Kick-off: small assembly robot for our dealers

Our dealers sell to small machine builders who move flat parts between stations. They keep asking for a four-axis SCARA arm that rides on its own short slide, so that one arm can serve two stations. We plan 120 a year.

What it has to do:
- Reach 600 mm from the shoulder axis. Slide and tool lift at least 180 mm each, shoulder ±115°, elbow ±130°.
- Carry 2 kg normally and 6 kg at most.
- Top speeds with 2 kg: slide 450 mm/s, shoulder 300°/s, elbow 500°/s, lift 900 mm/s, tool roll 1,500°/s.
- Repeat within ±0.05 mm at the tool.
- Pick smooth flat parts of 220 x 70 mm and larger, with the machine's 0.7 bar vacuum.

What it fits:
- The frame has six holes for M8 bolts from below: two rows 158 mm apart, three holes to a row, 120 mm apart.
- The slide with its motor stays within 650 x 250 mm. The whole robot weighs under 40 kg, for our lifting table.
- The cabinet exists. It gives 220 V for 1,400 W of motors in all.
- Customers want at least 12 signal wires and two spare air lines on the forearm.

Conditions: dry factory air, 5 to 40 °C, inside the machine's guard. When power fails the tool must not sink, and a fitter must be able to let it down by hand. Follow IEC 60204-1: no live contact within reach on an unplugged cable, and a terminal for each earth wire.

Dealers do the repairs. After a full-speed crash into an end of travel, they must be able to change what was hit without replacing an arm or the base.

Works cost should stay under €6,500 without the cabinet. Processes and suppliers are open.

**Design reasoning**

**What 6 kg does at 600 mm**

I split the reach into a 320 mm upper arm and a 280 mm forearm. My first mass estimate is 3 kg for the upper arm, 8 kg for the forearm and 0.6 kg for the tool. Stretched out with 6 kg, they tilt the shoulder bearing with (6.6 × 0.6 + 8 × 0.47 + 3 × 0.15) × 9.81 = 80 N m. Their inertia about the shoulder is 6.6 × 0.6² + 8 × 0.47² + 3 × 0.15² = 4.2 kg m², or about 4.5 with the pieces' own length. These two numbers size most of what follows.

**Moving the whole arm**

The slide carries about 30 kg. At 10 m/s² that takes 300 N. A belt on a 30 mm pulley would need 300 × 0.015 = 4.5 N m, so a 400 W motor with 1.27 N m would want a gearbox. A 20 x 10 ball screw needs none: the motor gives about 700 N through it and 2,100 N at peak, enough for the load and for the inertia of rotor, coupling and screw. It turns at 3,000 rpm for 500 mm/s.

The rails stand 158 mm apart, over the frame's bolt rows, so their load goes straight down. The 80 N m tilt is about 500 N on a rail, against guide blocks rated at 26.5 kN. Size 25 is there for stiffness, since tilt is magnified at the tool. The near rail starts 19 mm further forward, and its front block is a longer one.

Bed and carriage are aluminium 6061. A steel bed would add about 8 kg to an estimated 32.6 kg and break the 40 kg limit.

**Two joints without backlash**

A planetary gearbox with 3 arc minutes of play would let the tool move 600 × 0.00087 = 0.5 mm, ten times the allowance. I use strain wave reducers with built-in crossed roller bearings, 80:1 at the shoulder and 50:1 at the elbow. With the motors at 5,000 rpm that gives 375 and 600°/s.

- **Shoulder:** the motor could give 1.27 × 80 = 102 N m, but the reducer allows 55 N m on average and 96 N m at peak. With 6 kg stretched out, 96 / 4.5 = 21 rad/s², or 13 m/s² at the tool. The controller must slow heavy moves to suit.
- **Elbow:** the peak is 44 N m on about 0.8 kg m², or 55 rad/s². The motor stands on the elbow axis, where it adds almost nothing to that inertia.

I estimate that the shoulder's rollers bear 330 N m of tilt, and the elbow's 240 N m, each over three times its load with 6 kg. The supplier must confirm both.

The upper arm is an open-bottomed casting, 79 mm wide and 65 mm deep. Through its first pocket it sees about 66 N m on 570,000 mm⁴, or 5 MPa at the lower edge. The payload doesn't decide its walls.

**One spindle that lifts and turns**

A separate vertical slide with a roll motor at its end would move another 0.6 kg of motor up and down at full reach. A hollow ball screw spline does both jobs with both motors fixed in the forearm.

- **Lift:** a 100 W motor drives the screw nut by a 40:60 belt. At 20 mm lead it gives about 135 N and 1,100 mm/s. Spindle, tool and 6 kg weigh 73 N.
- **Roll:** 11.25:1 in one belt stage would need a 180-tooth wheel, 172 mm across, in a forearm 123 mm wide. Two stages, 16:60 and 20:60, fit. They give 3.4 N m, and 2,000°/s at 3,750 rpm.

A brake on the lift motor alone isn't enough: with the screw nut held, the weight could turn the spindle and screw it down. Both motors have brakes, and one button on the forearm opens both. The lift brake holds about 165 N.

The button feeds the brakes from the cabinet's 24 V, which can fail with the mains. So a battery box comes with each robot: two sealed 12 V lead batteries of 1.2 Ah in series, behind a 1.6 A fuse. With the main switch off, the fitter plugs it into the base's signal socket in place of the cabinet's cable, so it can't feed back into the cabinet. Brakes and forearm board draw 0.6 A, which it gives for over an hour. It is recharged every six months.

**Running into the ends**

The slide's sensors trip 1 mm past its travel, 7 mm before the buffers. The drive needs about 4 mm to stop, and 0.5 mm more for each millisecond of delay. Its data must show a delay under 6 ms.

With 2 kg at full speed the shoulder brings ½ × 3.1 × 6.5² = 66 J. A steel striker in a polyurethane bush in the arm meets one of two steel posts in the base. I estimate 21 kN, and 23 kN with 6 kg at the 330°/s that its controller allows. A polyurethane ring under the forearm stops the elbow, and one at each end of the spindle stops the lift. Each can be changed without a new casting, unless a post has dented its bore in the base; the elbow's and the lift's rings are bonded to their carriers and go with them, as do the slide's buffers with their screw supports.

**Past two swinging joints**

The shoulder motor fills the middle of its joint, so cables can't pass there. They arch from base to forearm in a 27 mm conduit that swivels at both ends. The 13 mm bundle lies loose inside and twists between two clips 960 mm apart. It holds screened motor and encoder cables, 15 user wires and three 4 mm hoses, one of them for vacuum.

The base's power sockets carry the pins, so the cabinet's live cables end in shrouded female contacts. Base and forearm have four earth screws each, one for each wire. The bed has one of its own for the machine's earth wire, since its anodised joints can't be trusted to earth it. That screw stands on the rear ledge, on a face milled bare after anodising. A board in the forearm keeps the four arm encoders' turn counts with a lithium cell.

**Holding a flat part**

Three round 55 mm cups, all that fit in a 200 mm row, would cover 7,100 mm², against 10,400 mm² for one oval cup. An oval cup of 200 x 55 mm stays inside the smallest part. Rated at 390 N at 0.6 bar, it pulls 455 N at 0.7. With friction of 0.5 it holds 0.5 × (455 − 59) = 198 N sideways. The controller therefore keeps 6 kg under 20 m/s², which asks 120 N, and 2 kg under 70 m/s², which asks 140 N. The hose runs down through the spindle.

**Making 120 a year**

Milled from solid, the forearm frame alone would start as a 7.6 kg block. The cost aim decides for sand castings in A356 for base, upper arm and forearm frame, with draft on the cast walls; mating faces, seats and holes are machined. Bed, carriage, tool plate and nut housing are milled from 6061. The harness brackets are laser-cut sheet.

The forearm cover is moulded in ABS. Its tool is dear at this volume, but a vacuum-formed shell would thin in the screw flutes and need its lip and openings added.

Motors, reducers, spindle, screw, guides, belts and cup are bought. Shoulder and elbow share one motor type, lift and roll another.

**Building and servicing it**

Rails and dowelled screw supports go on the bed first, then carriage and base. The carriage is run to the motor end to centre the ball nut before its flange is tightened. The shoulder drive drops into the base as a unit, and the elbow drive is built on the forearm frame. The spindle is lowered in with both nuts and pulleys on. Two belts are looped over it, and the third goes in with the countershaft. All three are tensioned by pulling the slotted plates with a spring balance. Harnesses, cover, conduit and tool come last.

**Does it meet the brief?**

- Reach 600 mm, slide and lift 200 mm, shoulder ±132°, elbow ±150°: met. Near the elbow's ends the long tool can meet the base, and lowered it can meet the slide; the controller must keep it out.
- Payload of 2 and 6 kg: drives, joint bearings and cup suffice by the figures above, with slower moves at 6 kg; the whole arm is to be tested.
- Speeds of 500 mm/s, 375°/s, 600°/s, 1,100 mm/s and 2,000°/s: met for single axes with 2 kg. Combined moves are slowed.
- Repeatability: to be tested.
- Part size and vacuum: met; grip to be tested.
- Frame holes: met, six M8 threads in two rows 158 mm apart, at 120 mm pitch. Footprint: met, about 575 x 220 mm against 650 x 250 mm.
- Mass: met by estimate, 18 + 14 + 0.6 = 32.6 kg; to be weighed.
- Motor power: met, 3 × 400 + 2 × 100 = 1,400 W.
- 15 user wires and two spare air lines: met.
- Holding the tool: met by calculation, 165 N against 73 N; brakes to be tested.
- Lowering it by hand: met by calculation, with the battery box if the cabinet's 24 V is lost too: 1.2 Ah / 0.6 A = 2 hours by its rating, and over one at this current; to be tested.
- Contacts and earth terminals: met at the arm's sockets and earth screws. The slide motor's plugs are to be checked, and exchanged if an unplugged cable shows live pins. The bed has its own earth screw, on bare metal; electrical safety to be tested.
- Crash repair: missed at the shoulder, the rest to be tested. At 23 kN a post presses the mouth of its cast bore with about 320 MPa, which may dent it, as A356 yields at about 200 MPa, and the post itself comes close to yielding. Each bore needs a changeable steel bush that spreads the load. As deep as the post, it must be over 320 × 13 / 200 = 21 mm across to stay under that yield, but the base's side is only 10 mm from the post's axis. So the base needs larger bosses; their shape and the bush's size have to be worked out. The lower spindle collar may slip 2 mm, down to the tool clamp, so a spacer must fill that gap. The reducer must be inspected after any full-speed crash: its bearing takes most of the 23 kN sideways, and the supplier must say whether it can. A runaway at 375°/s with 6 kg would just reach the striker's yield, so striker and posts must be thicker.
- Dry air, 5 to 40 °C: not shown. The motors' heat under the cover at 40 °C, and the buffers' force at 5 °C, where polyurethane is stiffer, have to be worked out.
- Cost: not costed; quotes for 120 a year must settle it. Castings and shared motors serve it. Reducer flanges made to order, for the slim arm, work against it.

Another weak spot is that some cables bend on 13 to 14 mm, where about 18 mm is usual. Their runs must be eased, unless the cables' maker allows such bends.

**Before release**

The model that follows doesn't have the bushes and larger bosses yet, nor the thicker striker and posts or the collar's spacer. They hold up the robot's release, and so do the check of the slide motor's plugs and the other open points above.

design.py (build123d, millimetres) builds the pieces and their assembly, and ends with product, the parts list, where each made piece names the folder of its shop programs. Its other words: bodies: what moves as one, the first standing still; joins: how the copies of a body hold; joints: a tree, each at 0 in the pose drawn; couples: gears, screws, belts and cables; order: each copy with the way it comes from, and how far; show: about six seconds of the product at work; stands: false if it is held, hung or bolted down; mounted: what a wall, door or bench holds; yearly: how many are made in a year; spec: the ratings, loads, sizes and flows of such a product; drives: what moves each axis; tools: tool points with their payload; unit: two parts of one bought reducer or screw; harnesses: wires and cables with their ends, holds and runs, cut to length. Part 1 of 5:

FILE: design.py
"""Four-axis SCARA of 600 mm reach on a ball screw slide."""
import functools
import math
from typing import NamedTuple

from build123d import *


UP, DOWN = (0, 0, 1), (0, 0, -1)
AHEAD, BACK = (1, 0, 0), (-1, 0, 0)
FAR, NEAR = (0, 1, 0), (0, -1, 0)
G1_8 = 9.728  # pipe thread G1/8
PITCH = {2.5: 0.45, 3: 0.5, 4: 0.7, 5: 0.8, 6: 1, 8: 1.25, G1_8: 0.907}
TAP_DRILL = {2.5: 2.05, 3: 2.5, 4: 3.3, 5: 4.2, 6: 5, 8: 6.8, G1_8: 8.8}
CLEAR = {2.5: 2.9, 3: 3.4, 4: 4.5, 5: 5.5, 6: 6.6, 8: 9}
HEAD = {2.5: 4.5, 3: 5.5, 4: 7, 5: 8.5, 6: 10, 8: 13}  # ISO 4762
HEX_KEY = {2.5: 2, 3: 2.5, 4: 3, 5: 4, 6: 5, 8: 6}
PLAY = 0.04  # off each spigot
LEAD_IN = 0.5
PRESSED, SLIDING = -0.02, 0.03  # a reamed or bored hole against its pin or ring


class Holes(NamedTuple):
    """A pattern of like holes. kind: drill, ream, tap, sink (flat floor) or seat (bored, with a lead-in)."""
    name: str
    kind: str
    d: float
    depth: float
    at: list
    way: tuple = DOWN
    through: bool = False


class Circlip(NamedTuple):
    groove: float
    thick: float
    back: float
    lug: float
    lug_w: float
    gap: float
    eye: float


CIRCLIP_15, CIRCLIP_30 = Circlip(14.3, 1, 2.2, 3.6, 3.4, 3.3, 1.7), Circlip(28.6, 1.5, 3.5, 5, 4, 4.2, 2)  # DIN 471


def polar(r, angle):
    return r * math.cos(math.radians(angle)), r * math.sin(math.radians(angle))


def ring_of(pcd, count, z, start=0, x=0):
    return [(x + px, py, z) for px, py in (polar(pcd / 2, start + k * 360 / count) for k in range(count))]


def grid(xs, ys, zs):
    return [(x, y, z) for z in zs for y in ys for x in xs]


def both(half, middle=0):
    return middle - half, middle + half


def level(points, z):
    return [(p[0], p[1], z) for p in points]


# ---------------------------------------------------------------- slide (x = 0 under the shoulder axis)
BED_X, BED_W = (-236.5, 288.5), 195
BED_STEP_X = -161.5
BED_T, BED_STEP_T = 16, 12
BED_EARTH_AT, BED_EARTH_FACE = (-199, -80), (12, 0.3)  # the face, across and deep, is milled bare after anodising
RAIL_L, RAIL_TOP_W, RAIL_PITCH, RAIL_END = 450, 20, 60, 15
RAIL_W = 23
RAIL_H, RAIL_WAIST, RAIL_SINK = 22, 16.6, 9
RAIL_Y, RAIL_STAGGER = 79, 19
RAIL_STARTS = [(BED_STEP_X, RAIL_Y), (BED_STEP_X + RAIL_STAGGER, -RAIL_Y)]
RAIL_SCREW_X = [RAIL_END + k * RAIL_PITCH for k in range(8)]
SEAT_W = 35
SEAT_T, SEAT_LIP, SEAT_DOWEL_X = 16, 2, (45, 405)
SEAT_SLOT = (7, 5 + SLIDING)  # the rear dowel places the seat; the front one only aims it, in this slot
SEAT_GROOVE = RAIL_W + 0.1
RAIL_Z = BED_T + SEAT_T
BLOCK_SPAN, BLOCK_W, BLOCK_CAP_L, BLOCK_CAP_W, BLOCK_CHAMFER = 113, 52, 12, 51, 1.5
BLOCK_PITCH, BLOCK_GAUGE = 39.5, 37.5  # their holes, along and across the rail
BLOCK_STEEL_L = {2: 58, 3: 104}  # by the number of rows of holes
BLOCK_RELIEFS, BLOCK_GREASE_WAY = (26, 10.5), (9.5, 6.5)  # widths of the two steps in the top, and of the groove in each end cap
BLOCK_H, BLOCK_GAP, BLOCK_STEP, BLOCK_CAP_H = 40, 5.5, 1, 37
CARRIAGE_L, CARRIAGE_W, CARRIAGE_X = 195, 210, -34
CARRIAGE_T, CARRIAGE_SINK = 22, 9
CHAIN_SCREW_X = (-87, -56)  # in the far edge, for the moving end of the machine's cable chain
CARRIAGE_Z = RAIL_Z + BLOCK_H
BLOCK_PLACES = [(-BLOCK_SPAN / 2, RAIL_Y), (BLOCK_SPAN / 2, RAIL_Y), (-BLOCK_SPAN / 2, -RAIL_Y)]
# The near front block is a long one. Four screws hold it, like the others; its third row of holes stands out ahead of the carriage.
LONG_BLOCK_PLACE = ((BLOCK_SPAN + BLOCK_PITCH) / 2, -RAIL_Y)
SLIDE_RANGE = (0, 200)
# From 500 mm/s the drive stops in 3.8 mm, and 0.5 mm more for each ms of delay; it has 7 mm from sensor to buffer.
LIMIT_BEYOND, BUFFER_BEYOND = 1, 8  # past each end of the range
SCREW_D, SCREW_LEAD, SCREW_Z = 20, 10, 44
SCREW_RISE = SCREW_Z - BED_T
SUPPORT_L, SUPPORT_W, SUPPORT_CROWN_W, SUPPORT_BOLTS = 22.5, 79, 49, 64
# The pair of fixed bearings is 17.76 to 18 wide: it stands 0.26 to 0.5 proud of its seat, so the cap always clamps it.
SUPPORT_TOP, SUPPORT_EAR, SUPPORT_SEAT, SUPPORT_LIP_D = 20, 0, 17.5, 26
FAR_SUPPORT_X = 246.5
FIXED_SUPPORT_X = -86.5
SHOULDER_X = FIXED_SUPPORT_X - SUPPORT_L + SUPPORT_SEAT
SCREW_BEARING = (15, 32, 9)  # 7002 and 6002
THREAD_L = 344
CAP_SIZE, CAP_SCREWS = (46, 40, 4), (34, 28)
SCREW_SPACER = (15.05, 20, 5)  # bore, outside, length
BUFFER_D, BUFFER_T = 36, 8
REAR_BUFFER_T = BUFFER_T + 6  # longer by the heads of the nut's screws, which pass round it
SUPPORT_DOWELS, BRACKET_DOWELS = 42, 30  # apart
HOUSING_HEAD_L, HOUSING_W, HOUSING_NOSE_W, HOUSING_DROP = 46, 60, 36, 22
HOUSING_TOP = CARRIAGE_Z - SCREW_Z
BALL_NUT_D, BALL_NUT_L, BALL_NUT_FLANGE, BALL_NUT_PCD = 36, 41, 10, 47  # DIN 69051 flange nut
BALL_NUT_FLOAT = 0.5  # in its bore: the screw centres the nut, and the flange then holds it
HOUSING_X = FIXED_SUPPORT_X + REAR_BUFFER_T + BUFFER_BEYOND - SLIDE_RANGE[0] + BALL_NUT_FLANGE  # the nut's flange faces the motor
HOUSING_L = FAR_SUPPORT_X - BUFFER_T - BUFFER_BEYOND - SLIDE_RANGE[1] - HOUSING_X
BRACKET_X, BRACKET_T, BRACKET_W, BRACKET_BOLTS, BRACKET_CHAMFER = -185, 11.5, 83, 71, 1.5
BRACKET_RISE, BRACKET_EAR = SCREW_Z - BED_STEP_T, 20
COUPLING_D, COUPLING_HUB, COUPLING_GAP, COUPLING_MIDDLE = 42, 14, 4.5, 9.5
SENSOR_X = (-42.5, 179)
SENSOR_RAIL_END, SENSOR_RAIL_T = 212, 4.5
SENSOR_RAIL_L, SENSOR_RAIL_H, SENSOR_Z, SENSOR_SCREWS = 335, 14, 24, 13
SENSOR_RAIL_X = SENSOR_RAIL_END - SENSOR_RAIL_L
SENSOR_RAIL_Y = -RAIL_Y - SEAT_W / 2
SENSOR_RAIL_SCREW_X = (20, 150, 275)
FLAG_W, FLAG_T = 12, 1
FLAG_L, FLAG_BLADE_H, FLAG_SCREW_Z = 66, 8, (6, 16)
FLAG_BLADE_X = [x - CARRIAGE_X - travel - more for x, travel, more in zip(SENSOR_X, SLIDE_RANGE, both(LIMIT_BEYOND))]

# ---------------------------------------------------------------- motors and reducers
BIG_FRAME, BIG_PILOT, BIG_PCD, BIG_SHAFT, BIG_SHAFT_L, BIG_FLANGE = 60, 50, 70, 14, 30, 6  # 60 mm servo face
BIG_CORNERS, BIG_BODY_L, BIG_L = 78, 68, 88
SLIDE_MOTOR_BODY_L, SLIDE_MOTOR_L = 66, 80
CASE_SCREWS, CASE_POCKET_D = [polar(31.5, 30.5 + 90 * k) for k in range(4)], 6.5  # the slide motor's own screws
SMALL_FRAME, SMALL_PILOT, SMALL_PCD, SMALL_SHAFT, SMALL_SHAFT_L, SMALL_FLANGE = 40, 30, 46, 8, 25, 6  # 40 mm servo face
SMALL_BODY_L, SMALL_BRAKE_L, SMALL_L, SHAFT_FLAT = 52, 84, 102, 0.5
BIG_SOCKET, SMALL_SOCKET = (34.5, 60), (24.5, 46)  # mouths: from the axis, behind the face
BIG_POWER_Y, BIG_ENCODER_Y = (-13.8, -2.2), (-0.8, 13.8)  # the two sockets side by side
KEY_PLACE = Pos(BIG_SHAFT / 2 - 3, 0, 20)  # key DIN 6885 A 5 x 5 x 16
WASHER_D, WASHER_T, WASHER_PCD, HUB_END = 28, 3, 21, 17
O_RING_CORD, O_RING_GROOVE = 1, (1.4, 0.78)
O_RING_CHAMFER = 1.4  # three-cornered seat round the J1 motor's pilot, under the reducer's grease


class Reducer(NamedTuple):
    """Hat-type strain wave unit; heights run from the circular spline's face."""
    ratio: int
    cup: float
    fixed_pcd: float
    fixed_d: float
    output_pcd: float
    output_d: float
    output_screw: int
    spline_h: float
    height: float
    roller_pcd: float


J1_GEAR = Reducer(80, 51, 60, 68, 77, 84, 4, 8, 33, 64)  # size 20 gear set, its flanges made to the arm's screw circle
J2_GEAR = Reducer(50, 43, 52, 59, 66, 72, 3, 7, 29, 55)  # size 17 gear set, likewise
BRIM, GEAR_PILOT, GEAR_SCREWS = 3, 2, 12
# The crossed rollers run beyond the blind threads of the inner ring. They bear a static tilt of 330 N m on J1 and 240 N m on J2,
# against 81 and 65 N m with 6 kg.
ROLLER_D, ROLLER_STEP, ROLLER_RISE = 4, 8, 12.5  # from the inner ring's face

# ---------------------------------------------------------------- base (z = 0 on the carriage)
FOOT_Z = CARRIAGE_Z + CARRIAGE_T
FOOT_X, FOOT_W, FOOT_CORNER = (-101.5, 47.5), 127, 5
FOOT_BOLT_X, FOOT_SPOT_Y, FOOT_SPOT_W = (-79, 33), 56, 15
FOOT_BOLT_Y = FOOT_SPOT_Y - 1  # clear of the counterbores of the block screws
FOOT_T, FOOT_SPOT_Z, FOOT_BLEND_R = 12, 10, 3
FOOT_DOWELS = grid([FOOT_BOLT_X[1]], both(43), [0])
TOWER_R, TOWER_REAR_W = 51.5, 94  # the rear part stands clear of the spot faces
DECK_Z, DECK_T, TOWER_WALL, REAR_WALL, TOWER_BLEND_R = 155, 12, 7, 8, 10
DRAFT_ANGLE = 1.05
DRAFT, POCKET_DRAFT = math.tan(math.radians(DRAFT_ANGLE)), math.tan(math.radians(1.6))
MOTOR_WAY, MOTOR_WAY_R, SOCKET_WAY = 62, 8.5, (23, 30, 4.5)
GLAND_X, GLAND_THREAD, GLAND_HEX, GLAND_SOCKET_D = -81, 25, 33, 32.8
GLAND_WAY, GLAND_H, GLAND_HEX_H, GLAND_SEAT = 37, 30, 7, 17
GLAND_BEAD, GLAND_PLAY = (28, 9, 11), 0.2  # the socket swivels on this bead: across, from, to
WINDOW_W, WINDOW_Z, WINDOW_R, WINDOW_DEPTH = 75, (20, 139), 6.5, 14
SHEET_T, BEND_R, CORNER_R = 2, 2, 3
J1_FLANGE_D, J1_FLANGE_PCD = 99, 90
J1_FLANGE_T, J1_SPIGOT_D, SPIGOT_L, HUB_WAY = 12, 80, 3, 30
GLAND_PLATE_W = 88
GLAND_PLATE_SCREWS = grid((-86.5, -71.5), both(37.5), [DECK_Z])
GLAND_PLATE_EYES = grid([-68], both(20.5), [SHEET_T])
J1_STOP_R, J1_STOP_ANGLE, J1_STOP_D = 60, 145, 13
J1_STOPS = [(*polar(J1_STOP_R, a), DECK_Z) for a in both(J1_STOP_ANGLE)]
J1_STOP_Z = (-28, 7)  # a steel post, sunk into a boss under the deck
STOP_BOSS_X, STOP_BOSS_Y, STOP_BOSS_Z, STOP_BOSS_R = (-72, -37), 22, 108, 4
REAR_PLATE_W, REAR_PLATE_Z = 89, (7, 152)
REAR_PLATE_SCREWS = grid([FOOT_X[0]], both(40), (13, 146))
ROUND_SOCKET_Y = 8
*POWER_SOCKETS, SIGNAL_SOCKET = ROUND_SOCKETS = [(ROUND_SOCKET_Y, z) for z in (85, 60, 35)]  # y, z
REAR_DSUB = (-26, 39)  # y, z
# The round sockets carry the pins, so the live cables end in shrouded female contacts. Each has its own pattern of poles
# and its own angle of key, so no plug fits another's
POWER_PINS, POWER_KEYS = [[*ring_of(7, poles, 0), (0, 0, 0)] for poles in (6, 7)], (90, 180)  # the middle pole is earth
SIGNAL_PINS, SIGNAL_KEY = [*ring_of(8, 12, 0), *ring_of(4.2, 6, 0), (0, 0, 0)], 255
PIN_D, PIN_Z, EARTH_PIN_LEAD = 1, (9, 14), 1.5
SHELL_TAGS = ring_of(14, 2, 0, 90)  # for the screens of the motor cables
EARTH_PITCH, EARTH_BAR_AT, EARTH_BAR = 9, (-26, 86), (10, 54, 6)  # one screw for each earth wire
REAR_AIR = [(30.5, 43, 6), (12.5, 108, 6), (30.5, 62, 4)]  # y, z, hose
# The sockets' nuts clamp a bracket whose two tabs take the ties of the Base harness; x and y are the connector plate's
ANCHOR_X, ANCHOR_Y, ANCHOR_TAB_Y, ANCHOR_TAB_W, ANCHOR_TAB_L, ANCHOR_TIE_Z = (-7.5, 19), (24, 96), (72.5, 35), 20, 50, 44
ANCHOR_EYES = [(y, ANCHOR_TIE_Z) for tab in ANCHOR_TAB_Y for y in both(5, tab)]
# A bracket on the two bosses carries the Main harness's clip under the gland, and its three plugs on two legs
HANGER_X, HANGER_W, HANGER_BAR_H, HANGER_CLIP_Z = (-70, -42), 72, 14, 130  # x: the front faces of its bar and its legs
HANGER_STEM_W, HANGER_STEP_Z, HANGER_YOKE_Z, HANGER_LEG_Z, HANGER_TIE_Z = 30, 116, (96, 106), 68, 75
HANGER_EYES = [(y, HANGER_TIE_Z) for y in both(26)]
SOCKET_THREAD, SOCKET_DEPTH = 16, 10
TOOTHED_WASHER = (4.3, 8, 0.5)  # DIN 6798; its teeth bite through the paint
INNER_HOSE = 4  # all three air lines between the unions, for room and twist in the elbow
UNION_THREAD, UNION_HEX, UNION_OUT, UNION_IN = {6: 10, 4: 8}, {6: 12, 4: 10}, 8, 14
DSUB_CUTOUT, DSUB_SCREWS, DSUB_DEPTH = (19.6, 9.6), 25, 8  # D-sub shell size E, 15 pins
DSUB_PINS = [(2.3 * (k - 2) + (0.6 if row else -0.6), 2 * row) for row in (-1, 0, 1) for k in range(5)]
CONDUIT_D, CONDUIT_BORE, NECK_D, NECK_BORE = 27, 20, 21, 18.5

# ---------------------------------------------------------------- upper arm (z = 0 at its underside)
UPPER_L, FORE_L = 320, 280
J1_ANGLE, J2_ANGLE, J4_ANGLE = 54.5, -52.5, 94
J1_SWING, J2_SWING, STROKE = 132, 150, 200
ARM_SHOULDER_R, ARM_HALF_W, ARM_BLEND_R, ARM_EDGE_R = 46.5, 39.5, 500, 2.5
ARM_Z, ARM_H, ARM_ROOF = 171, 65, 0.02  # the top falls 1 in 50 from its ridge
ARM_POCKETS, ARM_POCKET_W, ARM_SKIN = [(84, 136), (142, 195), (201, 270)], 66, 8  # the front rib backs the J2 buffer
ARM_SHOULDER_HOLLOW, ARM_ELBOW_HOLLOW = (62, 55), (52, 40)  # across, deep
FORE_Z = 248
J1_GEAR_Z = DECK_Z + J1_FLANGE_T - GEAR_PILOT
J1_SEAT = J1_GEAR_Z + J1_GEAR.height - ARM_Z
J2_SEAT = FORE_Z + GEAR_PILOT - J2_GEAR.height - ARM_Z
J1_GRIP, J2_GRIP = 24, 16  # metal under the screws' heads
# End stops. The drives brake before the ranges end; the buffers take an overrun at full speed, and each piece of a stop can be changed.
# J1: the striker rocks about its head in a polyurethane bush, 3.5 kN a mm at its tip. It meets a post at 132.4 degrees and takes
# 66 J (2 kg) in 6.1 mm, with 21 kN at 138 degrees; 6 kg at its 330 degrees a second makes 23 kN. Striker and post yield at about 26 kN.
J1_STRIKER_X, J1_STRIKER_TIP, J1_STRIKER_HEAD = 62, (14, -13, -6), (22, 6)  # tip: across, from, to
J1_BUFFER, J1_BUFFER_SQUEEZE, J1_HEAD_PLAY = (18, 32, 40), 0.4, 0.5  # bush: bore, outside, length
J1_STRIKER_VENT = 4  # lets the air out of the blind bore as the bush is pressed in
GLAND_RELIEF, GLAND_RELIEF_ANGLE = (48, 19), 41  # across, deep: the arm clears the gland's latch to the buffer's end
# J2: a polyurethane ring under the forearm meets the upper arm's flank at 151 degrees, and takes 45 J in 8 mm with 11 kN.
J2_STRIKER_X, J2_STRIKER_FLANGE, J2_STRIKER_SCREWS, J2_BUFFER = 137, (36, 96, 10), (22, 82), (25, 55, 30)

# ---------------------------------------------------------------- forearm (x from the elbow, z = 0 at its underside)
FORE_RIM = [(-42.5, 24), (-30, 37), (-14, 47), (5, 54.5), (30, 59.5), (58, 61.3), (89, 60.5), (130, 58.3), (178, 55.2), (240, 50.6), (280, 46.5), (303.5, 40), (320.5, 23.3), (327, 0)]
FRAME_H, FRAME_FLOOR, FRAME_MOTOR_FLOOR, FRAME_NOSE_FLOOR = 28, 5, 10, 18
TRAY_X, TRAY_W, TRAY_R = (52, 245), 63, 8
WALL_X, WALL_Y, WALL_T, WALL_TOP = (102, 248), 37, 8, 62
WALL_BEND_X, WALL_TURN = 204, 4.5  # ahead of here the walls and the nut seat follow the cover inward, 4 mm from it
NOTCH_X, NOTCH_W = -36, 27
J2_ADAPTER_T, J2_SPIGOT_D = 5, 42.5  # the motor lifts out with its wave generator
COVER_TOP, COVER_WALL, COVER_ROOF, COVER_LIP = 190, 2.5, 3, 3
COVER_LIP_IN, COVER_FOOT_IN, COVER_EAVE_IN = 2.7, 4, 6.7  # behind the frame's rim
COVER_EAVE_Z = [180, 179, 177, 176, 175, 175, 174, 164, 148, 121, 104, 97, 93, 92]
COVER_BROW = [(-34.5, 20), (-24, 30), (-10, 39.3), (8, 46.2), (31, 50.8), (58, 52.5), (89, 51.7), (130, 48.8), (178, 44.3), (240, 36.8), (280, 29.5), (295, 23.7), (304.6, 13.3), (308, 0)]
COVER_BROW_Z = [184, 183, 181, 180, 179, 179, 178, 171, 160, 143, 133, 129, 127, 126]
COVER_BROW_BLEND = [(-0.4, -1.2), (0.9, 0.4)]  # its two edges, inward and up from the brow
COVER_BROW_COVE, COVER_COVE_R = [(1.95, -3.3), (2.9, -2.1)], COVER_WALL / 2  # the same inside, and the other inside corners
COVER_OVAL = [(-33, 19), (-22, 27.5), (-8, 36), (10, 41.5), (32, 45.3), (56, 46.6), (79, 43.3), (91, 38), (101.5, 30.3), (107, 23), (110.5, 16), (112.3, 10), (113.2, 5), (113.5, 0)]
COVER_BLEND_W, COVER_BLEND_SHIFT = 1.8, 1.2  # the blend round the flat top, which fades out toward the front
COVER_BLEND_DROP = [0.8] * 6 + [0.6, 0.4, 0.2] + [0.1] * 5
COVER_SEAMS = (6, 8)  # the points of each outline at which the roof's faces meet
COVER_SCREWS = grid([-22.3], both(34), [FRAME_H]) + grid([272.5], both(39.6), [FRAME_H])
COVER_SLOT_L = 4.4
COVER_FLUTE_R, COVER_FLUTE_WALL, COVER_FLUTE_FLARE = (3, 6.6), 2.2, 35
COVER_RING_D, COVER_RING_Z, COVER_RING_EDGE_R = (47, 52.5), (120, 146), 1.5
COVER_GUARD_D, COVER_GUARD_Z = 43, (142.5, 144.5)  # a lip in the ring keeps fingers out
WINDOW_EDGE = [(-22.5, 13.5), (-11, 22.7), (2, 27.2), (80, 27.2), (93.5, 17), (98.3, 0)]
COVER_NOTCH_END = WINDOW_EDGE[0][0] + 1
PANEL_Z = COVER_TOP - COVER_ROOF
PANEL_EDGE = [(NOTCH_X + BEND_R, 13), (-30.5, 13), (-12, 26), (20, 36), (78, 36), (100, 24), (109, 8)]  # under the cover
PANEL_LEG_Z, PANEL_LEG_SCREWS = 12, grid([NOTCH_X], both(7), [20])
PANEL_TAB_X, PANEL_TAB_Y, PANEL_WING_X, PANEL_WING_Z = (30, 72), -41, 152, (137, 157)  # the Signals harness is tied along it
PANEL_TIE_X, PANEL_TIE_Z = (62, 102, 146), sum(PANEL_WING_Z) / 2
PANEL_EYES = [(x, z) for x in PANEL_TIE_X for z in both(5, PANEL_TIE_Z)]
PANEL_SCREWS = grid((24.5, 64), both(31), [0]) + [(103.5, 0, 0)]
CLINCH_HOLE = 4.2  # for self-clinching nuts M3
PORT_X, PORT_D, PORT_PCD = -6, 34.5, 43.5
BUTTON_AT, LAMP_AT, DSUB_AT = (31.5, -14), (60.5, -14), (59, 12)
BUTTON_THREAD, LAMP_THREAD, PANEL_PART_DEPTH = 8, 16, 14
PANEL_AIR = [(85, 15.5, 6), (85, -15.5, 6), (89.5, 0, 4)]
STAY_SCREW_X, STAY_TOP_Y = (23.5, 35.5), 11
STAY_X, STAY_Y, STAY_FOOT_Y, STAY_TIE_Z = (19, 40), (5, 25, 49), 44, 125
STAY_EYES, TIE_EYE_D = [(sum(STAY_X) / 2, z) for z in both(5, STAY_TIE_Z)], 5  # for a cable tie
STAY_WING_X, STAY_WING_Z = 92, (103, 123)  # it carries the clip of the main harness
CLIP_D, CLIP_W, CLIP_T, CLIP_LINER, CLIP_REACH, CLIP_END = 13, 12, 0.8, 1.5, 14, 20  # P-clip
CLIP_SCREW_X, CLIP_Z, CLIP_NUT_HOLE = 76, sum(STAY_WING_Z) / 2, 6.4
CLIP_RISE = CLIP_D / 2 + CLIP_LINER + CLIP_T
SWIVEL_D, SWIVEL_H, SWIVEL_LIP_D, SWIVEL_BEARING = 50, 10, 35.2, (30, 37, 4)  # two bearings 6706
SWIVEL_SEAT = 2 * SWIVEL_BEARING[2]
BUSH_D, BUSH_FLATS = 34, 30
# The bush lifts the elbow's socket 63 mm above the panel, so that it swings over a 40 mm D-sub hood and the user's hoses.
BUSH_Z, BUSH_NECK, BUSH_FLATS_H = (-15, 47), (32, 3), 8
BUSH_GROOVE = (CIRCLIP_30.groove, CIRCLIP_30.thick + 0.1)  # for DIN 471 30 x 1.5
SWIVEL_SPACER = (30.05, 33, 3)  # it brings the circlip out below the housing, where lugs and pliers have room
BUSH_CLIP_Z = -SWIVEL_SEAT - SWIVEL_SPACER[2]
BUSH_CORE, BUSH_THREAD_Z, ELBOW_FOOT_Z = 23.5, BUSH_Z[1] - 13, BUSH_Z[1] - 12  # the elbow covers the thread; the bore below it is smooth
ELBOW_R, ELBOW_SOCKET_D, ELBOW_CONE, ELBOW_SOCKET_L, ELBOW_FLATS = 30, 33, 6, 29, 32
ELBOW_RISE = BUSH_Z[1] + 5

# ---------------------------------------------------------------- belts and quill
BELT_PITCH, BELT_LAND, BELT_BACK = 3, 0.381, 0.8  # HTD 3M
BELT_TOOTH = [(0.33, 1.15), (0.72, 0.83), (0.88, 0.35), (0.97, 0)]  # half of the round tooth: across, deep
GROOVE_R, GROOVE_DEPTH, GROOVE_TIP_R = 0.9, 1.28, 0.25  # HTD 3M
WHEEL_TEETH = 60


def pitch_r(teeth):
    return teeth * BELT_PITCH / (2 * math.pi)


class Belt(NamedTuple):
    """A belt from a 60-tooth wheel to a pinion behind it."""
    pinion: int
    teeth: int
    width: float
    z: float

    @property
    def span(self):
        span, step = self.teeth * BELT_PITCH / 2, pitch_r(WHEEL_TEETH - self.pinion)
        for _ in range(30):
            lean = math.asin(step / span)
            span = (self.teeth * BELT_PITCH - math.pi * pitch_r(WHEEL_TEETH + self.pinion) - 2 * lean * step) / (2 * math.cos(lean))
        return span


LIFT_BELT, ROLL_BELT, MOTOR_BELT = Belt(40, 154, 9, 49), Belt(20, 104, 15, 30.5), Belt(16, 116, 9, 14.5)
J3_MOTOR_X = FORE_L - LIFT_BELT.span
COUNTER_X = FORE_L - ROLL_BELT.span
J4_MOTOR_X = COUNTER_X - MOTOR_BELT.span
PULLEY_MARGIN, PULLEY_FLANGE, PULLEY_HUB = 2, 1.2, (20, 6)
LIFT_WHEEL_T, ROLL_WHEEL_T, WHEEL_BORE, WHEEL_WEB = 12, 18, 26, 6
MOTOR_PLATE, MOTOR_PLATE_SCREWS, BELT_TAKE_UP = (44, 86, 4), 26, 4
SLOT_WASHER = (4.3, 9, 0.8)  # ISO 7089; it bridges a take-up slot under the screw's head
HOLDER, HOLDER_SCREWS, HOLDER_BOSS = (36, 84, 6), 18, (30, 17.3)
PULL_EYE_D, PULL_EYES = 4, grid([-13], both(27), [0])  # a spring balance hooks in here to tension the belt
COUNTER_BEARING, COUNTER_FLANGE = (10, 22, 6), (25, 1.5)  # bearing F6900
COUNTER_Z = MOTOR_BELT.z - MOTOR_BELT.width / 2 - PULLEY_MARGIN
# The upper bearing's flange locates the countershaft. The lower one's stands off the holder, so the nut clamps only the inner rings and spacers.
COUNTER_FLANGE_GAP = 0.7
COUNTER_BEARING_Z = (WALL_TOP - HOLDER_BOSS[1] - COUNTER_FLANGE_GAP - COUNTER_FLANGE[1], WALL_TOP + HOLDER[2] + COUNTER_FLANGE[1])
COUNTER_PULLEY_TOP = ROLL_BELT.z + ROLL_BELT.width / 2 + PULLEY_MARGIN
COUNTER_D, COUNTER_HEAD, COUNTER_L, COUNTER_THREAD_L = 9.99, (14, 1.5), 61, 12
COUNTER_SOCKET, COUNTER_PILOT = (4, 5), (4.1, 7)  # a hexagon key holds the shaft while its nut is tightened: across, deep
COUNTER_KEY, COUNTER_KEY_Z, COUNTER_KEY_SUNK = (3, 25), 16, 1.8  # DIN 6885
COUNTER_KEY_PLACE = Pos(COUNTER_BEARING[0] / 2 - COUNTER_KEY_SUNK, 0, COUNTER_KEY_Z)
LOW_SPACER = (10.05, 13.5, COUNTER_BEARING_Z[0] - COUNTER_PULLEY_TOP)
MID_SPACER = (10.05, 13.5, COUNTER_BEARING_Z[1] - COUNTER_BEARING_Z[0] - 2 * COUNTER_BEARING[2])
QUILL_BORE, COLLAR_D = 11, 36
QUILL_D, QUILL_L, QUILL_LEAD, TOOL_SEAT, QUILL_FLAT = 20, 420, 20, 30, 1  # 20 h7 ball screw spline
QUILL_THREAD, QUILL_THREAD_CORE, QUILL_THREAD_L = 17, 16, 10  # M17 x 1 beyond the tracks, for the top collar
QUILL_DOWN = 20  # below the top of its stroke
QUILL_Z = -100 - QUILL_DOWN
NUT_D, NUT_RING_D, NUT_RING_H, NUT_FLANGE, NUT_FLATS, NUT_PCD, NUT_WHEEL_PCD = 43.5, 56, 15, (72, 6), 62, 64, 36
# The two flanges face each other: the unit is lowered into the frame whole, and the nut seat is lowered onto it.
SPLINE_NUT_L, SCREW_NUT_L, SPLINE_NUT_TOP, NUT_RACE_Z = 63, 48, 22, (-17, -7)
SCREW_NUT_Z = LIFT_BELT.z + LIFT_WHEEL_T / 2
NUT_SEAT_X, NUT_SEAT_T = 208, NUT_RING_H
COLLAR_H, SLIT = 12, 1.5
# A polyurethane ring on each collar meets its nut 3 mm past the stroke, and takes a fall or an overrun of 15 J in 6 mm with 5 kN.
J3_BUFFER = (QUILL_D + 0.2, COLLAR_D, 14)
QUILL_CAP_STEP, QUILL_CAP_CHAMFER = (30, 1.5), 1.5
QUILL_CAP_H, QUILL_CAP_THREAD_L, QUILL_CAP_BORE_L = 22, 11.5, 14
HOSE_BUSH, HOSE_BUSH_SEAT = (10, 12.1, QUILL_CAP_H - QUILL_CAP_BORE_L), 12  # it keeps the vacuum hose from chafing
BOARD_X, BOARD_Y, BOARD_Z = (158, 232), (WALL_Y, 34), 102  # its rear and front posts
BOARD_T, BOARD_MARGIN = 1.6, 4
BOARD_HOLES = [(x - sum(BOARD_X) / 2, y, BOARD_T) for x, half in zip(BOARD_X, BOARD_Y) for y in both(half)]
CELL_X, CELL_HOLDER_HOLES = 27, (3.2, 16.95)  # across, apart
CONTROL_NETS, SUPPLY_NETS, CELL_NETS = ["+24V", "GND", "BK3", "BK4", "LAMP"], ["+5V", "GND"], ["VBAT", "GND"]
LINKS = {f"J{n}": [f"D{n}+", f"D{n}-", f"SCREEN{n}"] for n in (1, 2, 3, 4)}  # each encoder's own screened pair to its own drive
# Latching plugs of 18, 7, 9, 10 and 4 ways: none fits another's socket.
BOARD_PLUGS = {"J1": [*CONTROL_NETS, *LINKS["J3"], *LINKS["J4"], *LINKS["J2"], *CELL_NETS, None, None],
               "J2": [*SUPPLY_NETS, *CELL_NETS, *LINKS["J2"]],
               "J3": [*SUPPLY_NETS, *CELL_NETS, *LINKS["J3"], "BRAKE3", "GND"],
               "J4": [*SUPPLY_NETS, *CELL_NETS, *LINKS["J4"], "BRAKE4", "GND", None],
               "J5": ["LAMP", "GND", "V24", "RELEASE"]}

# ---------------------------------------------------------------- tool (z = 0 at the quill's end)
TOOL_L, TOOL_W, TOOL_PORT_X = 200, 56, -58.5
TOOL_T = 10
CLAMP_D, CLAMP_H, CLAMP_GRIP = 50, 28, 11
CUP_BAR_X, CUP_BAR_W = (-102, 92), 27
PRY_SLOT_L, PRY_SLOT = 10, (6, 1.5)  # a blade goes in here to part the sealed joint
CUP_BAR_T, CUP_X, GALLERY = 10, 60, (4, 2)
# One oval cup fills the plate's outline and pulls 455 N at 0.7 bar. At a friction of 0.5 it holds 198 N sideways with 6 kg
# and 218 N with 2 kg; J1 or J2 at full speed asks 154 or 184 N with 6 kg, and both together 190 N with 2 kg.
CUP_L, CUP_W, CUP_H, CUP_HOLLOW = 200, 55, 11, 4
CUP_BACK_W, CUP_BACK_T = 43, 4
INLET_H = 14


# ---------------------------------------------------------------- holes of each piece
def wall_y(x):
    return round(WALL_Y - max(x - WALL_BEND_X, 0) * math.tan(math.radians(WALL_TURN)), 1)


def on_walls(*xs):
    return [(x, y, WALL_TOP) for x in xs for y in both(wall_y(x))]


SUPPORT_MIDDLES = (FIXED_SUPPORT_X - SUPPORT_L / 2, FAR_SUPPORT_X + SUPPORT_L / 2)
BED_HOLES = [
    BED_RAIL_TAPS := Holes("rail screws", "tap", 6, BED_T, [(x + s, y, BED_T) for x, y in RAIL_STARTS for s in RAIL_SCREW_X[:-1]], through=True),
    BED_DOWELS := Holes("seat dowels", "ream", 5 + PRESSED, BED_T, [(x + s, y, BED_T) for x, y in RAIL_STARTS for s in SEAT_DOWEL_X], through=True),
    BED_SUPPORT_TAPS := Holes("supports", "tap", 6, BED_T, grid(SUPPORT_MIDDLES, both(SUPPORT_BOLTS / 2), [BED_T]), through=True),
    BED_SUPPORT_PINS := Holes("support dowels", "ream", 6 + PRESSED, 8, grid(SUPPORT_MIDDLES, both(SUPPORT_DOWELS / 2), [BED_T])),
    BED_BRACKET_PINS := Holes("bracket dowels", "ream", 4 + PRESSED, 7, grid([BRACKET_X + BRACKET_T / 2], both(BRACKET_DOWELS / 2), [BED_STEP_T])),
    BED_BRACKET_TAPS := Holes("motor bracket", "tap", 5, BED_STEP_T, grid([BRACKET_X + BRACKET_T / 2], both(BRACKET_BOLTS / 2), [BED_STEP_T]), through=True),
    Holes("machine bolts", "tap", 8, BED_T, grid((-47, 73, 193), both(RAIL_Y), [BED_T]), through=True),
    Holes("earth screw's bare face", "sink", *BED_EARTH_FACE, [(*BED_EARTH_AT, BED_STEP_T)]),
    BED_EARTH_TAP := Holes("earth screw", "tap", 4, 8, [(*BED_EARTH_AT, BED_STEP_T - BED_EARTH_FACE[1])]),
]
SEAT_HOLES = [
    Holes("rail screws", "drill", CLEAR[6], SEAT_T, grid(RAIL_SCREW_X[:-1], [0], [SEAT_T]), through=True),
    SEAT_END_TAP := Holes("last rail screw", "tap", 6, SEAT_T, [(RAIL_SCREW_X[-1], 0, SEAT_T)], through=True),  # the near rail ends beyond the bed
    Holes("dowel", "ream", 5 + SLIDING, SEAT_T, [(SEAT_DOWEL_X[0], 0, SEAT_T)], through=True),
    Holes("sensor rail", "tap", 3, 8, grid([SENSOR_RAIL_X + s - RAIL_STARTS[1][0] for s in SENSOR_RAIL_SCREW_X], [-SEAT_W / 2], [SENSOR_Z - BED_T]), FAR),
]
BLOCK_TAPS = {rows: Holes("carriage", "tap", 6, 8, grid([(k - (rows - 1) / 2) * BLOCK_PITCH for k in range(rows)], both(BLOCK_GAUGE / 2), [BLOCK_H]))
              for rows in BLOCK_STEEL_L}
BLOCK_SCREWS = [(x + u, y + v, CARRIAGE_T) for y in both(RAIL_Y) for x in both(BLOCK_SPAN / 2) for u, v, _ in BLOCK_TAPS[2].at]
BALL_NUT_BOLTS = [polar(BALL_NUT_PCD / 2, a) for a in (0, 45, 135, 180, 225, 315)]
HOUSING_HOLES = [
    Holes("screw way", "drill", 22, HOUSING_L, [(0, 0, 0)], BACK, True),
    Holes("ball nut", "seat", BALL_NUT_D + BALL_NUT_FLOAT, BALL_NUT_L + 1, [(0, 0, 0)], BACK),
    HOUSING_NUT_TAPS := Holes("nut flange", "tap", 6, 12, [(0, y, z) for y, z in BALL_NUT_BOLTS], BACK),
    HOUSING_TOP_TAPS := Holes("carriage", "tap", 6, 14, grid((-38, -22), both(24), [HOUSING_TOP])),
    HOUSING_PINS := Holes("dowels", "ream", 5 + PRESSED, 7, grid([-8], both(24), [HOUSING_TOP])),
]
HOUSING_SCREWS, HOUSING_DOWELS = ([(HOUSING_X - x - CARRIAGE_X, y, CARRIAGE_T) for x, y, _ in holes.at] for holes in (HOUSING_TOP_TAPS, HOUSING_PINS))
FOOT_BOLTS = grid(FOOT_BOLT_X, both(FOOT_BOLT_Y), [0])
CARRIAGE_HOLES = [
    Holes("block and housing screws", "drill", CLEAR[6], CARRIAGE_T, BLOCK_SCREWS + HOUSING_SCREWS, through=True),
    CARRIAGE_SINKS := Holes("screw heads", "sink", 10.5, CARRIAGE_SINK, BLOCK_SCREWS + HOUSING_SCREWS),
    FOOT_TAPS := Holes("robot foot", "tap", 6, CARRIAGE_T, [(x - CARRIAGE_X, y, CARRIAGE_T) for x, y, _ in FOOT_BOLTS], through=True),
    FOOT_PINS := Holes("foot dowels", "ream", 5 + PRESSED, CARRIAGE_T, [(x - CARRIAGE_X, y, CARRIAGE_T) for x, y, _ in FOOT_DOWELS], through=True),
    Holes("housing dowels", "ream", 5 + SLIDING, CARRIAGE_T, HOUSING_DOWELS, through=True),
    FLAG_TAPS := Holes("flag", "tap", 3, 7, grid([0], [-CARRIAGE_W / 2], FLAG_SCREW_Z), FAR),
    Holes("cable chain's bracket", "tap", 6, 12, grid(CHAIN_SCREW_X, [CARRIAGE_W / 2], [CARRIAGE_T / 2]), NEAR),
]
SUPPORT_HOLES = [
    Holes("bearings 7002 and 6002", "seat", 32, SUPPORT_SEAT, [(0, 0, SUPPORT_L)]),
    Holes("screw way", "sink", SUPPORT_LIP_D, SUPPORT_L - SUPPORT_SEAT, [(0, 0, SUPPORT_L - SUPPORT_SEAT)], through=True),
    CAP_TAPS := Holes("cap", "tap", 4, 8, grid(both(CAP_SCREWS[0] / 2), both(CAP_SCREWS[1] / 2), [SUPPORT_L])),
    Holes("bolts", "drill", CLEAR[6], SCREW_RISE + SUPPORT_EAR, grid(both(SUPPORT_BOLTS / 2), [-SCREW_RISE], [SUPPORT_L / 2]), FAR, True),
    Holes("dowels", "ream", 6 + SLIDING, 9, grid(both(SUPPORT_DOWELS / 2), [-SCREW_RISE], [SUPPORT_L / 2]), FAR),
]
BRACKET_HOLES = [
    Holes("motor pilot", "seat", BIG_PILOT, BRACKET_T, [(0, 0, 0)], UP, True),
    BRACKET_TAPS := Holes("motor", "tap", 5, BRACKET_T, ring_of(BIG_PCD, 4, 0, 45), UP, True),
    Holes("bolts", "drill", CLEAR[5], BRACKET_EAR, grid(both(BRACKET_BOLTS / 2), [-BRACKET_RISE], [BRACKET_T / 2]), FAR, True),
    Holes("dowels", "ream", 4 + SLIDING, 6, grid(both(BRACKET_DOWELS / 2), [-BRACKET_RISE], [BRACKET_T / 2]), FAR),
]
SENSOR_RAIL_HOLES = [
    Holes("fixing screws", "drill", CLEAR[3], SENSOR_RAIL_T, grid(SENSOR_RAIL_SCREW_X, [0], [SENSOR_RAIL_T]), through=True),
    SENSOR_RAIL_SINKS := Holes("screw heads", "sink", 6.5, 2, grid(SENSOR_RAIL_SCREW_X, [0], [SENSOR_RAIL_T])),
    SENSOR_TAPS := Holes("sensors", "tap", 3, SENSOR_RAIL_T, grid([s for x in SENSOR_X for s in both(SENSOR_SCREWS / 2, x - SENSOR_RAIL_X)], [0], [SENSOR_RAIL_T]), through=True),
    Holes("spare tie eye", "drill", 2, SENSOR_RAIL_H, [(SENSOR_RAIL_L - 4, SENSOR_RAIL_H / 2, SENSOR_RAIL_T / 2)], NEAR, True),
]
BASE_HOLES = [
    Holes("foot bolts", "drill", 7, FOOT_T, FOOT_BOLTS, UP, True),
    Holes("foot dowels", "ream", 5 + SLIDING, FOOT_T + FOOT_BLEND_R, FOOT_DOWELS, UP, True),
    Holes("adapter spigot", "seat", J1_SPIGOT_D, SPIGOT_L + 0.5, [(0, 0, DECK_Z)]),
    J1_FLANGE_TAPS := Holes("adapter", "tap", 3, 9, ring_of(J1_FLANGE_PCD, 8, DECK_Z, 22.5)),
    J1_FLANGE_PINS := Holes("adapter dowels", "ream", 4 + PRESSED, 8, [(*polar(J1_FLANGE_PCD / 2, a), DECK_Z) for a in both(135)]),
    GLAND_PLATE_TAPS := Holes("gland plate", "tap", 2.5, 7, GLAND_PLATE_SCREWS),
    Holes("stop posts", "sink", J1_STOP_D, -J1_STOP_Z[0], J1_STOPS),
    J1_STOP_TAPS := Holes("stop screws", "tap", 5, 12, level(J1_STOPS, DECK_Z + J1_STOP_Z[0])),
    HANGER_TAPS := Holes("harness bracket", "tap", 4, 10, grid([HANGER_X[0]], both((HANGER_W - HANGER_BAR_H) / 2), [HANGER_CLIP_Z]), AHEAD),
    REAR_PLATE_TAPS := Holes("connector plate", "tap", 4, 10, REAR_PLATE_SCREWS, AHEAD),
]
EARTH_BAR_HOLES = [
    EARTH_BAR_TAPS := Holes("fixing screws", "tap", 4, EARTH_BAR[2], grid([0], both(2.5 * EARTH_PITCH), [0]), UP, True),
    EARTH_TERMINALS := Holes("terminals", "tap", 4, EARTH_BAR[2], grid([0], [(1.5 - k) * EARTH_PITCH for k in range(4)], [EARTH_BAR[2]]), through=True),
]
J1_ADAPTER_HOLES = [
    Holes("flange screws", "drill", CLEAR[3], J1_FLANGE_T, level(J1_FLANGE_TAPS.at, J1_FLANGE_T), through=True),
    J1_FLANGE_SINKS := Holes("flange screw heads", "sink", 6, 3.5, level(J1_FLANGE_TAPS.at, J1_FLANGE_T)),
    Holes("dowels", "ream", 4 + SLIDING, J1_FLANGE_T, level(J1_FLANGE_PINS.at, J1_FLANGE_T), through=True),
    Holes("reducer screws", "drill", CLEAR[3], J1_FLANGE_T + SPIGOT_L - GEAR_PILOT, ring_of(J1_GEAR.fixed_pcd, GEAR_SCREWS, -SPIGOT_L), UP, True),
    J1_SPLINE_SINKS := Holes("reducer screw heads", "sink", 6, 6, ring_of(J1_GEAR.fixed_pcd, GEAR_SCREWS, -SPIGOT_L), UP),
    J1_MOTOR_TAPS := Holes("motor", "tap", 4, 8, ring_of(BIG_PCD, 4, -SPIGOT_L, 45), UP),
]
J2_ADAPTER_HOLES = [
    Holes("hub way", "sink", HUB_WAY, J2_ADAPTER_T + SPIGOT_L, [(0, 0, J2_ADAPTER_T)], through=True),
    Holes("motor pilot", "seat", BIG_PILOT, SPIGOT_L + 0.2, [(0, 0, J2_ADAPTER_T)]),
    Holes("motor screws", "drill", CLEAR[4], J2_ADAPTER_T, ring_of(BIG_PCD, 4, J2_ADAPTER_T, 45), through=True),
]
HUB_TAPS = Holes("washer", "tap", 3, 8, ring_of(WASHER_PCD, 3, HUB_END, 60))
SHAFT_TAP = Holes("washer", "tap", 4, 11, [(0, 0, BIG_SHAFT_L)])
WASHER_HOLES = [Holes("hub screws", "drill", CLEAR[3], WASHER_T, level(HUB_TAPS.at, WASHER_T), through=True)]

ARM_HOLES = [
    Holes("shoulder reducer", "seat", J1_GEAR.output_d, J1_SEAT, [(0, 0, 0)], UP),
    Holes("elbow reducer", "seat", J2_GEAR.output_d, ARM_H - J2_SEAT, [(UPPER_L, 0, ARM_H)]),
    Holes("grease room", "sink", J2_GEAR.fixed_pcd, 2, [(UPPER_L, 0, J2_SEAT)]),
    J1_OUTPUT_SINKS := Holes("shoulder screw heads", "sink", 7.5, ARM_H - J1_SEAT - J1_GRIP, ring_of(J1_GEAR.output_pcd, GEAR_SCREWS, ARM_H)),
    Holes("shoulder screws", "drill", CLEAR[4], ARM_H - J1_SEAT, J1_OUTPUT_SINKS.at, through=True),
    J2_OUTPUT_SINKS := Holes("elbow screw heads", "sink", 6, J2_SEAT - J2_GRIP, ring_of(J2_GEAR.output_pcd, GEAR_SCREWS, 0, x=UPPER_L), UP),
    Holes("elbow screws", "drill", CLEAR[3], J2_GRIP, level(J2_OUTPUT_SINKS.at, J2_SEAT), through=True),
    Holes("buffer bush", "seat", *J1_BUFFER[1:], [(J1_STRIKER_X, 0, 0)], UP),
    Holes("striker's head", "sink", J1_STRIKER_HEAD[0] + J1_HEAD_PLAY, J1_STRIKER_HEAD[1] + 1.5, [(J1_STRIKER_X, 0, J1_BUFFER[2])], UP),
    *[Holes("gland relief", "sink", *GLAND_RELIEF, [(*polar(-GLAND_X, a), 0)], UP) for a in both(GLAND_RELIEF_ANGLE)],
]
NUT_SEAT_DOWELS = on_walls(223)
FRAME_HOLES = [
    Holes("reducer pilot", "seat", J2_GEAR.fixed_d, GEAR_PILOT, [(0, 0, 0)], UP),
    Holes("adapter spigot", "seat", J2_SPIGOT_D, FRAME_MOTOR_FLOOR - GEAR_PILOT, [(0, 0, GEAR_PILOT)], UP, True),
    Holes("spline nut flange", "sink", NUT_FLANGE[0] + 1, FRAME_H - NUT_RING_H, [(FORE_L, 0, FRAME_H)]),
    Holes("spline nut", "seat", NUT_RING_D, NUT_RING_H, [(FORE_L, 0, NUT_RING_H)], through=True),
    Holes("reducer screws", "drill", CLEAR[3], FRAME_MOTOR_FLOOR - GEAR_PILOT, ring_of(J2_GEAR.fixed_pcd, GEAR_SCREWS, FRAME_MOTOR_FLOOR), through=True),
    J2_SPLINE_SINKS := Holes("reducer screw heads", "sink", 6, 3.5, ring_of(J2_GEAR.fixed_pcd, GEAR_SCREWS, FRAME_MOTOR_FLOOR)),
    J2_MOTOR_TAPS := Holes("elbow motor", "tap", 4, FRAME_MOTOR_FLOOR, ring_of(BIG_PCD, 4, FRAME_MOTOR_FLOOR, 45), through=True),
    NUT_RING_SCREWS := Holes("flange screws", "drill", CLEAR[4], NUT_RING_H, ring_of(NUT_PCD, 4, 0, 45, FORE_L), UP, True),
    J2_STRIKER_TAPS := Holes("striker", "tap", 5, 13, grid(both(J2_STRIKER_SCREWS[0] / 2, J2_STRIKER_X), both(J2_STRIKER_SCREWS[1] / 2), [0]), UP),
    J4_PLATE_TAPS := Holes("roll motor plate", "tap", 4, 10, grid(both(MOTOR_PLATE_SCREWS / 2, J4_MOTOR_X), both(WALL_Y), [FRAME_H])),
    STAY_TAPS := Holes("panel stay", "tap", 4, 10, grid(STAY_SCREW_X, [STAY_FOOT_Y], [FRAME_H])),
    FRAME_EARTH_TAPS := Holes("earth screws", "tap", 4, 10, grid([41], [-20 - k * EARTH_PITCH for k in range(4)], [FRAME_H])),
    COVER_TAPS := Holes("cover", "tap", 3, 8, COVER_SCREWS),
    J3_PLATE_TAPS := Holes("lift motor plate", "tap", 4, 10, grid(both(MOTOR_PLATE_SCREWS / 2, J3_MOTOR_X), both(WALL_Y), [WALL_TOP])),
    HOLDER_TAPS := Holes("countershaft holder", "tap", 4, 12, grid(both(HOLDER_SCREWS / 2, COUNTER_X), both(WALL_Y), [WALL_TOP])),
    NUT_SEAT_TAPS := Holes("nut seat", "tap", 4, 12, on_walls(214, 241)),
    NUT_SEAT_PINS := Holes("nut seat dowels", "ream", 4 + PRESSED, 8, NUT_SEAT_DOWELS),
    LONG_POST_TAPS := Holes("board posts", "tap", 3, 8, grid([BOARD_X[0]], both(BOARD_Y[0]), [WALL_TOP])),
    PANEL_LEG_TAPS := Holes("panel leg", "tap", 3, -NOTCH_X - MOTOR_WAY / 2, PANEL_LEG_SCREWS, AHEAD, True),
]
J2_STRIKER_BOLTS = [(x - J2_STRIKER_X, y, -J2_STRIKER_FLANGE[2]) for x, y, _ in J2_STRIKER_TAPS.at]
J2_STRIKER_HOLES = [
    Holes("fixing screws", "drill", CLEAR[5], J2_STRIKER_FLANGE[2], J2_STRIKER_BOLTS, UP, True),
    J2_STRIKER_SINKS := Holes("screw heads", "sink", 9, 5, J2_STRIKER_BOLTS, UP),
]
NUT_SEAT_HOLES = [
    Holes("screw nut", "seat", NUT_RING_D, NUT_SEAT_T, [(FORE_L, 0, 0)], UP, True),
    Holes("flange and fixing screws", "drill", CLEAR[4], NUT_SEAT_T, NUT_RING_SCREWS.at + level(NUT_SEAT_TAPS.at, 0), UP, True),
    Holes("dowels", "ream", 4 + SLIDING, NUT_SEAT_T, level(NUT_SEAT_DOWELS, 0), UP, True),
    SHORT_POST_TAPS := Holes("board posts", "tap", 3, 8, grid([BOARD_X[1]], both(BOARD_Y[1]), [NUT_SEAT_T])),
]
HOLDER_HOLES = [
    Holes("bearings F6900, pressed", "seat", COUNTER_BEARING[1] + PRESSED, HOLDER[2] + HOLDER_BOSS[1], [(0, 0, -HOLDER_BOSS[1])], UP, True),
    Holes("pulling eyes", "drill", PULL_EYE_D, HOLDER[2], level(PULL_EYES, HOLDER[2]), through=True),
]
SMALL_MOTOR_TAPS = Holes("motor", "tap", 4, MOTOR_PLATE[2], ring_of(SMALL_PCD, 2, MOTOR_PLATE[2], 45), through=True)
MOTOR_PLATE_HOLES = [Holes("motor pilot", "seat", SMALL_PILOT, MOTOR_PLATE[2], [(0, 0, MOTOR_PLATE[2])], through=True), SMALL_MOTOR_TAPS]
NUT_TAPS = Holes("wheel", "tap", 4, 8, ring_of(NUT_WHEEL_PCD, 6, 0))
NUT_RING_TAPS = Holes("flange", "tap", 4, NUT_FLANGE[1], ring_of(NUT_PCD, 4, 0, 45), UP, True)
PULLEY_TAPS = Holes("set screw", "tap", 4, (PULLEY_HUB[0] - SMALL_SHAFT) / 2 + 1, [(PULLEY_HUB[0] / 2, 0, LIFT_BELT.width / 2 + PULLEY_MARGIN + PULLEY_HUB[1] / 2)], BACK, True)
SWIVEL_TAPS = Holes("panel", "tap", 3, SWIVEL_H, ring_of(PORT_PCD, 3, 0, 75), through=True)
PANEL_NUTS = Holes("clinch nuts", "drill", CLINCH_HOLE, SHEET_T, PANEL_SCREWS, through=True)
STAY_TOP_HOLES = Holes("panel", "drill", CLEAR[4], SHEET_T, grid(STAY_SCREW_X, [STAY_TOP_Y], [PANEL_Z - SHEET_T]), through=True)
QUILL_CAP_HOLES = [
    Holes("pin spanner", "drill", 2.5, 4, ring_of(23.5, 2, QUILL_CAP_H, -24)),
    QUILL_CAP_TAP := Holes("set screw", "tap", 5, (COLLAR_D - QUILL_THREAD_CORE) / 2 + 1, [(-COLLAR_D / 2, 0, QUILL_THREAD_L / 2)], AHEAD, True),
]


def wheel_holes(thick):
    at = level(NUT_TAPS.at, thick)
    return [Holes("nut screws", "drill", CLEAR[4], thick, at, through=True), Holes("screw heads", "sink", 7.5, thick - WHEEL_WEB, at)]


def pinch_holes(outside, screw, x, z, jaw):
    """The screw across a collar's slit: head, clearance, thread."""
    return [Holes("clamp screw head", "sink", HEAD[screw] + 0.5, outside / 2 - jaw, [(x, outside / 2, z)], NEAR),
            Holes("clamp screw", "drill", CLEAR[screw], jaw - SLIT / 2, [(x, jaw, z)], NEAR),
            Holes("clamp thread", "tap", screw, math.sqrt((outside / 2) ** 2 - (x - screw / 2) ** 2), [(x, 0, z)], NEAR, True)]


COLLAR_HOLES = pinch_holes(COLLAR_D, 4, 13.5, COLLAR_H / 2, 5)
CLAMP_BOLTS = [(*polar(17.5, a), CLAMP_H) for a in (140, 220, 275)]
CLAMP_HOLES = [
    *pinch_holes(CLAMP_D, 5, 16.5, CLAMP_H / 2, 7),
    Holes("plate screws", "drill", CLEAR[5], CLAMP_H, CLAMP_BOLTS, through=True),
    CLAMP_SINKS := Holes("plate screw heads", "sink", 9, CLAMP_H - CLAMP_GRIP, CLAMP_BOLTS),
    CLAMP_SET_TAP := Holes("set screw", "tap", 5, (CLAMP_D - QUILL_D) / 2 + 1, [(-CLAMP_D / 2, 0, TOOL_SEAT / 2)], AHEAD, True),
]
CUP_BAR_SCREWS = grid((-88, -35, 35, 85), both(9), [-TOOL_T])
TOOL_HOLES = [
    Holes("clamp", "tap", 5, TOOL_T, level(CLAMP_BOLTS, 0), through=True),
    Holes("spare fixings", "tap", 2.5, 5, grid((49, 60), [-4], [0])),
    Holes("cup bar", "tap", 3, 6.5, CUP_BAR_SCREWS, UP),
    INLET_TAP := Holes("vacuum inlet", "tap", 5, TOOL_T, [(0, 0, 0)], through=True),
    Holes("gauge drop", "drill", 3, TOOL_T / 2, [(TOOL_PORT_X, 0, -TOOL_T)], UP),
    *[Holes("gauge way", "drill", TAP_DRILL[4], TOOL_W / 2 + 1, [(TOOL_PORT_X, y, -TOOL_T / 2)], way) for y, way in zip(both(TOOL_W / 2), (FAR, NEAR))],
    BARB_TAP := Holes("gauge barb", "tap", 4, 6, [(TOOL_PORT_X, TOOL_W / 2, -TOOL_T / 2)], NEAR),
    PLUG_TAP := Holes("plug", "tap", 4, 6, [(TOOL_PORT_X, -TOOL_W / 2, -TOOL_T / 2)], FAR),
]
CUP_BAR_HOLES = [
    Holes("fixing screws", "drill", CLEAR[3], CUP_BAR_T, level(CUP_BAR_SCREWS, -CUP_BAR_T), UP, True),
    CUP_BAR_SINKS := Holes("screw heads", "sink", 6, 3.5, level(CUP_BAR_SCREWS, -CUP_BAR_T), UP),
    CUP_TAPS := Holes("cups G1/8", "tap", G1_8, CUP_BAR_T, grid(both(CUP_X), [0], [-CUP_BAR_T]), UP, True),
]


# ================================================================ features that many pieces share
ON_BASE, HANGING = (Align.CENTER, Align.CENTER, Align.MIN), (Align.CENTER, Align.MAX)
CUT = Mode.SUBTRACT


def rod(d, z0, z1, at=((0, 0),), mode=Mode.ADD, plane=Plane.XY):
    with Locations(*[plane.location * Pos(p[0], p[1], z0) for p in at]):
        Cylinder(d / 2, z1 - z0, align=ON_BASE, mode=mode)


def slab(xs, ys, zs, mode=Mode.ADD):
    with Locations((min(xs), min(ys), min(zs))):
        Box(*(abs(b - a) for a, b in (xs, ys, zs)), align=Align.MIN, mode=mode)


def hexagon(flats, z0, z1, turn=0, mode=Mode.ADD):
    with BuildSketch(Plane.XY.offset(z0)) as outline:
        RegularPolygon(flats / 2, 6, major_radius=False, rotation=turn)
    extrude(outline.sketch, z1 - z0, mode=mode)


def turned(profile, mode=Mode.ADD):
    """Revolves a closed list of (diameter, z)."""
    with BuildSketch(Plane.XZ) as half:
        Polygon(*[(d / 2, z) for d, z in profile], align=None)
    revolve(half.sketch, Axis.Z, mode=mode)


@functools.cache
def hole_shape(kind, d, depth, through):
    wall = [(d + 2 * LEAD_IN, 0), (d, LEAD_IN), (d, depth)] if kind == "seat" else [(d, 0), (d, depth)]
    if not through and kind == "tap":
        wall += [(TAP_DRILL[d], depth), (TAP_DRILL[d], depth + 2 * PITCH[d])]
    if not through and kind == "ream":
        wall += [(d - 0.2, depth), (d - 0.2, depth + 1)]
    point = 0 if through or kind in ("sink", "seat") else 0.18 * wall[-1][0]
    with BuildPart() as hole:
        turned([(0, 0), *wall, (0, wall[-1][1] + point)])
    return hole.part
